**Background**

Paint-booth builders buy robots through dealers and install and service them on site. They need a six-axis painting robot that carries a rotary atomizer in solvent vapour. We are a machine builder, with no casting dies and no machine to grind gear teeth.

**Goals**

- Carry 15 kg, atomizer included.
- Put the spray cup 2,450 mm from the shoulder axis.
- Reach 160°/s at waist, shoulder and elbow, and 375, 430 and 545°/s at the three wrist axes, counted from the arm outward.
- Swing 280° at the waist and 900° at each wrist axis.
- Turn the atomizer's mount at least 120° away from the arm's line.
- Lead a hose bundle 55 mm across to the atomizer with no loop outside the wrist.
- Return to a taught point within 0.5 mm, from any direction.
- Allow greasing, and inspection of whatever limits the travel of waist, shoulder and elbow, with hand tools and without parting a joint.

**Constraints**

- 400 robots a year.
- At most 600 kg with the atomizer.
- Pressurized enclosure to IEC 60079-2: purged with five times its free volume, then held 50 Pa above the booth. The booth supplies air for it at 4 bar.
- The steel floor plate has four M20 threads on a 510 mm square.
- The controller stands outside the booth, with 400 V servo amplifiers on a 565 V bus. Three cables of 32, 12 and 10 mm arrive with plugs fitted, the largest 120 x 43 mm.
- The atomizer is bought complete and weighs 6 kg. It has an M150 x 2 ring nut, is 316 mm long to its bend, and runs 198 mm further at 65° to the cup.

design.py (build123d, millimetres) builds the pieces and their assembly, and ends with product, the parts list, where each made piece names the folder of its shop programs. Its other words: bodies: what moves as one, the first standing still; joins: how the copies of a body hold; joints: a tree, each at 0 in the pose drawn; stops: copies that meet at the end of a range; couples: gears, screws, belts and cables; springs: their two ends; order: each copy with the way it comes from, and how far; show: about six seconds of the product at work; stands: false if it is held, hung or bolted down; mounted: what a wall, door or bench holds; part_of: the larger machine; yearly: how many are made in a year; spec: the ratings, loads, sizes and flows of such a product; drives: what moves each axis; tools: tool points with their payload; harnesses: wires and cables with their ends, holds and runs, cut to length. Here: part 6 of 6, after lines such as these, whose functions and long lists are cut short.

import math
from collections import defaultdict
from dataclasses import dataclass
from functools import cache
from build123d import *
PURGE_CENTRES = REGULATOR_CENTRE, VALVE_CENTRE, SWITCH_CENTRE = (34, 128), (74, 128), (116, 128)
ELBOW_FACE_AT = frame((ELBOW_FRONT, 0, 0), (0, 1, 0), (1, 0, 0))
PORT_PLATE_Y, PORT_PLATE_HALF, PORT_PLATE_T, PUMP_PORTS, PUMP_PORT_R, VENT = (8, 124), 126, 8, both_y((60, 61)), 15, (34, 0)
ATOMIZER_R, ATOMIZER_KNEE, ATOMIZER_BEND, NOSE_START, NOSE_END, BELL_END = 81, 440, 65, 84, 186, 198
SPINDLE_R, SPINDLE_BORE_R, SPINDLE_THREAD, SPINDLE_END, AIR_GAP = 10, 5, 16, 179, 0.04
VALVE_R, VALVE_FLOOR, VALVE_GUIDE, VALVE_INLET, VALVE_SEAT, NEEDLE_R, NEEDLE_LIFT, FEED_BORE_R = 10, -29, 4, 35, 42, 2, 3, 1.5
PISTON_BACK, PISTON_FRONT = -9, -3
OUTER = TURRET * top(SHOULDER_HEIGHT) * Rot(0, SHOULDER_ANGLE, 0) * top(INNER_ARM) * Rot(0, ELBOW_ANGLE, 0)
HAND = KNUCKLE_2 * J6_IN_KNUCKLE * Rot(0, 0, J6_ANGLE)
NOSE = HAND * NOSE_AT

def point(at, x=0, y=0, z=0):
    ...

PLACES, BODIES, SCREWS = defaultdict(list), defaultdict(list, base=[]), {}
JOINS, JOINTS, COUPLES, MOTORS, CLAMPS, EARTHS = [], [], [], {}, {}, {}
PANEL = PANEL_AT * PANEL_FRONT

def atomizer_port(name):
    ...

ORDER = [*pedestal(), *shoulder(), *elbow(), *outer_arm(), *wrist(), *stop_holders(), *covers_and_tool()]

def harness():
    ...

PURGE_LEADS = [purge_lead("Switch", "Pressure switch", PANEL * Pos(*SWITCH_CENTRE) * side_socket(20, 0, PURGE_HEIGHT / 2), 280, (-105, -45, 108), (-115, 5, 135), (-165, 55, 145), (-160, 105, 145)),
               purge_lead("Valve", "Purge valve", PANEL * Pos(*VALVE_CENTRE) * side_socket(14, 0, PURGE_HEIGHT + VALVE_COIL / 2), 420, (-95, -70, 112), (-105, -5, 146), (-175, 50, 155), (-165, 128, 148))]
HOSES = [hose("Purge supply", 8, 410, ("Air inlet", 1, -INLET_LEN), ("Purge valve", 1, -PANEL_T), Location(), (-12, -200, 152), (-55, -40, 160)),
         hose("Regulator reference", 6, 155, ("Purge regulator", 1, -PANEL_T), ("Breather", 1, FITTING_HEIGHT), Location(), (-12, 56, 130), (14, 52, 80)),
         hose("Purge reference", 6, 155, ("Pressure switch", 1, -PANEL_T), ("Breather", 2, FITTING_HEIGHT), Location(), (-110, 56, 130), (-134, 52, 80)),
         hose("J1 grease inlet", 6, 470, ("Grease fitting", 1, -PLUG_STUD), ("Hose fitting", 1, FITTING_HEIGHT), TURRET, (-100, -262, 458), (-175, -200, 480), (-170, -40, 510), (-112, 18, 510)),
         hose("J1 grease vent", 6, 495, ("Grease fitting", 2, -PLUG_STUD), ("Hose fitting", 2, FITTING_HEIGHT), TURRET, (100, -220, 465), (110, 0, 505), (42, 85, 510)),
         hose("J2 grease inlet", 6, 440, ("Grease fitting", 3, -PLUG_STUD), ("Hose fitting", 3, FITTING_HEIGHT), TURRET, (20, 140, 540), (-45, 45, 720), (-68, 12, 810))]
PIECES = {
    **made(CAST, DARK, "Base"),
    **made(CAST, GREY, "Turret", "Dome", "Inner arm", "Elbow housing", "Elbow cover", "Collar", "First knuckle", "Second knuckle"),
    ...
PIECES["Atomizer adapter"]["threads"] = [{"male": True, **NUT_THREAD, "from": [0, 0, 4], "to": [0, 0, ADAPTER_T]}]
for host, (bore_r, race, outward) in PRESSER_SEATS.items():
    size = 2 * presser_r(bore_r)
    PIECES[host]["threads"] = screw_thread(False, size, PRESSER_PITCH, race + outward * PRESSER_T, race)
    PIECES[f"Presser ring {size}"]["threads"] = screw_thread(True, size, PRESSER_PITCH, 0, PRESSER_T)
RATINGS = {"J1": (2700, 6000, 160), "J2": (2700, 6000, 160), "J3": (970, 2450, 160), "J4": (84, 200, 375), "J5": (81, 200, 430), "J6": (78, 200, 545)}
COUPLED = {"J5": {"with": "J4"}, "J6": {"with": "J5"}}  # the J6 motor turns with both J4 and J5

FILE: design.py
product = {
    "name": "Six-axis painting robot",
    "yearly": 400,
    "pieces": PIECES,
    "bodies": dict(BODIES),
    "joins": JOINS,
    "joints": sorted(JOINTS, key=lambda joint: joint["name"] not in RATINGS),  # ranges are the controller's; the stops of J1 to J3 lie 1 to 2 degrees beyond
    "couples": COUPLES,
    "stops": [{"joint": "paint valve", "at": lift, "between": ["Atomizer needle-1", seat]} for lift, seat in ((0, "Atomizer feed tube-1"), (NEEDLE_LIFT, "Atomizer body-1"))],
    "springs": [{"copy": "Atomizer spring-1", "from": ["hand", point(NOSE, z=VALVE_FLOOR)], "to": ["needle", point(NOSE, z=PISTON_BACK)]}],
    "drives": [{"joint": axis, "by": MOTORS[axis][2][:2], "rated": rated, "peak": peak, "speed": speed, "brake": True, **COUPLED.get(axis, {})}
               for axis, (rated, peak, speed) in RATINGS.items()],
    "tools": [{"on": "Tool flange-1", "at": point(HAND, z=ATOMIZER_KNEE - 100), "payload_kg": 15}],
    "order": ORDER,
    "harnesses": [harness(), *PURGE_LEADS, *HOSES],
    "show": [{"move": {"J1": -45, "J2": 15, "J3": -50, "J4": 20, "J5": -30, "J6": 40, "bell": 720}, "seconds": 1.2},
             {"move": {"paint valve": NEEDLE_LIFT, "bell": 840}, "seconds": 0.1},
             {"move": {"J1": 120, "J2": 15, "J3": -50, "J4": -40, "J5": 30, "J6": -30, "bell": 3000}, "seconds": 1.8},
             {"move": {"J1": 120, "J2": 40, "J3": -45, "J4": 60, "J5": -60, "J6": 90, "bell": 3840}, "seconds": 0.7},
             {"move": {"J1": -45, "J2": 40, "J3": -45, "J4": 120, "J5": -120, "J6": 180, "bell": 6000}, "seconds": 1.8},
             {"move": {"paint valve": 0, "bell": 6120}, "seconds": 0.1},
             {"move": {"J1": 0, "J2": 0, "J3": 0, "J4": 0, "J5": 0, "J6": 0, "bell": 6840}, "seconds": 1}],
    "stands": False,
    "mounted": ["Base-1"],
    "part_of": "paint booth",
    "spec": {"grams": 537600, "volts": 400,
             "flows": [{"of": "air", "bar": 0.04, "in": point(PANEL, *VALVE_CENTRE, 110), "out": point(OUTER * ELBOW_FACE_AT, *VENT, -20), "bore": 10},  # purge air, from the valve to the outlet
                       {"of": "air", "bar": 6, "in": atomizer_port("turbine air"), "out": atomizer_port("exhaust"), "bore": 4},
                       {"of": "paint", "bar": 10, "in": atomizer_port("paint"), "out": point(NOSE, z=SPINDLE_END),
                        "open": {"paint valve": NEEDLE_LIFT}, "shut": {"paint valve": 0}, "bore": 1}]},
}
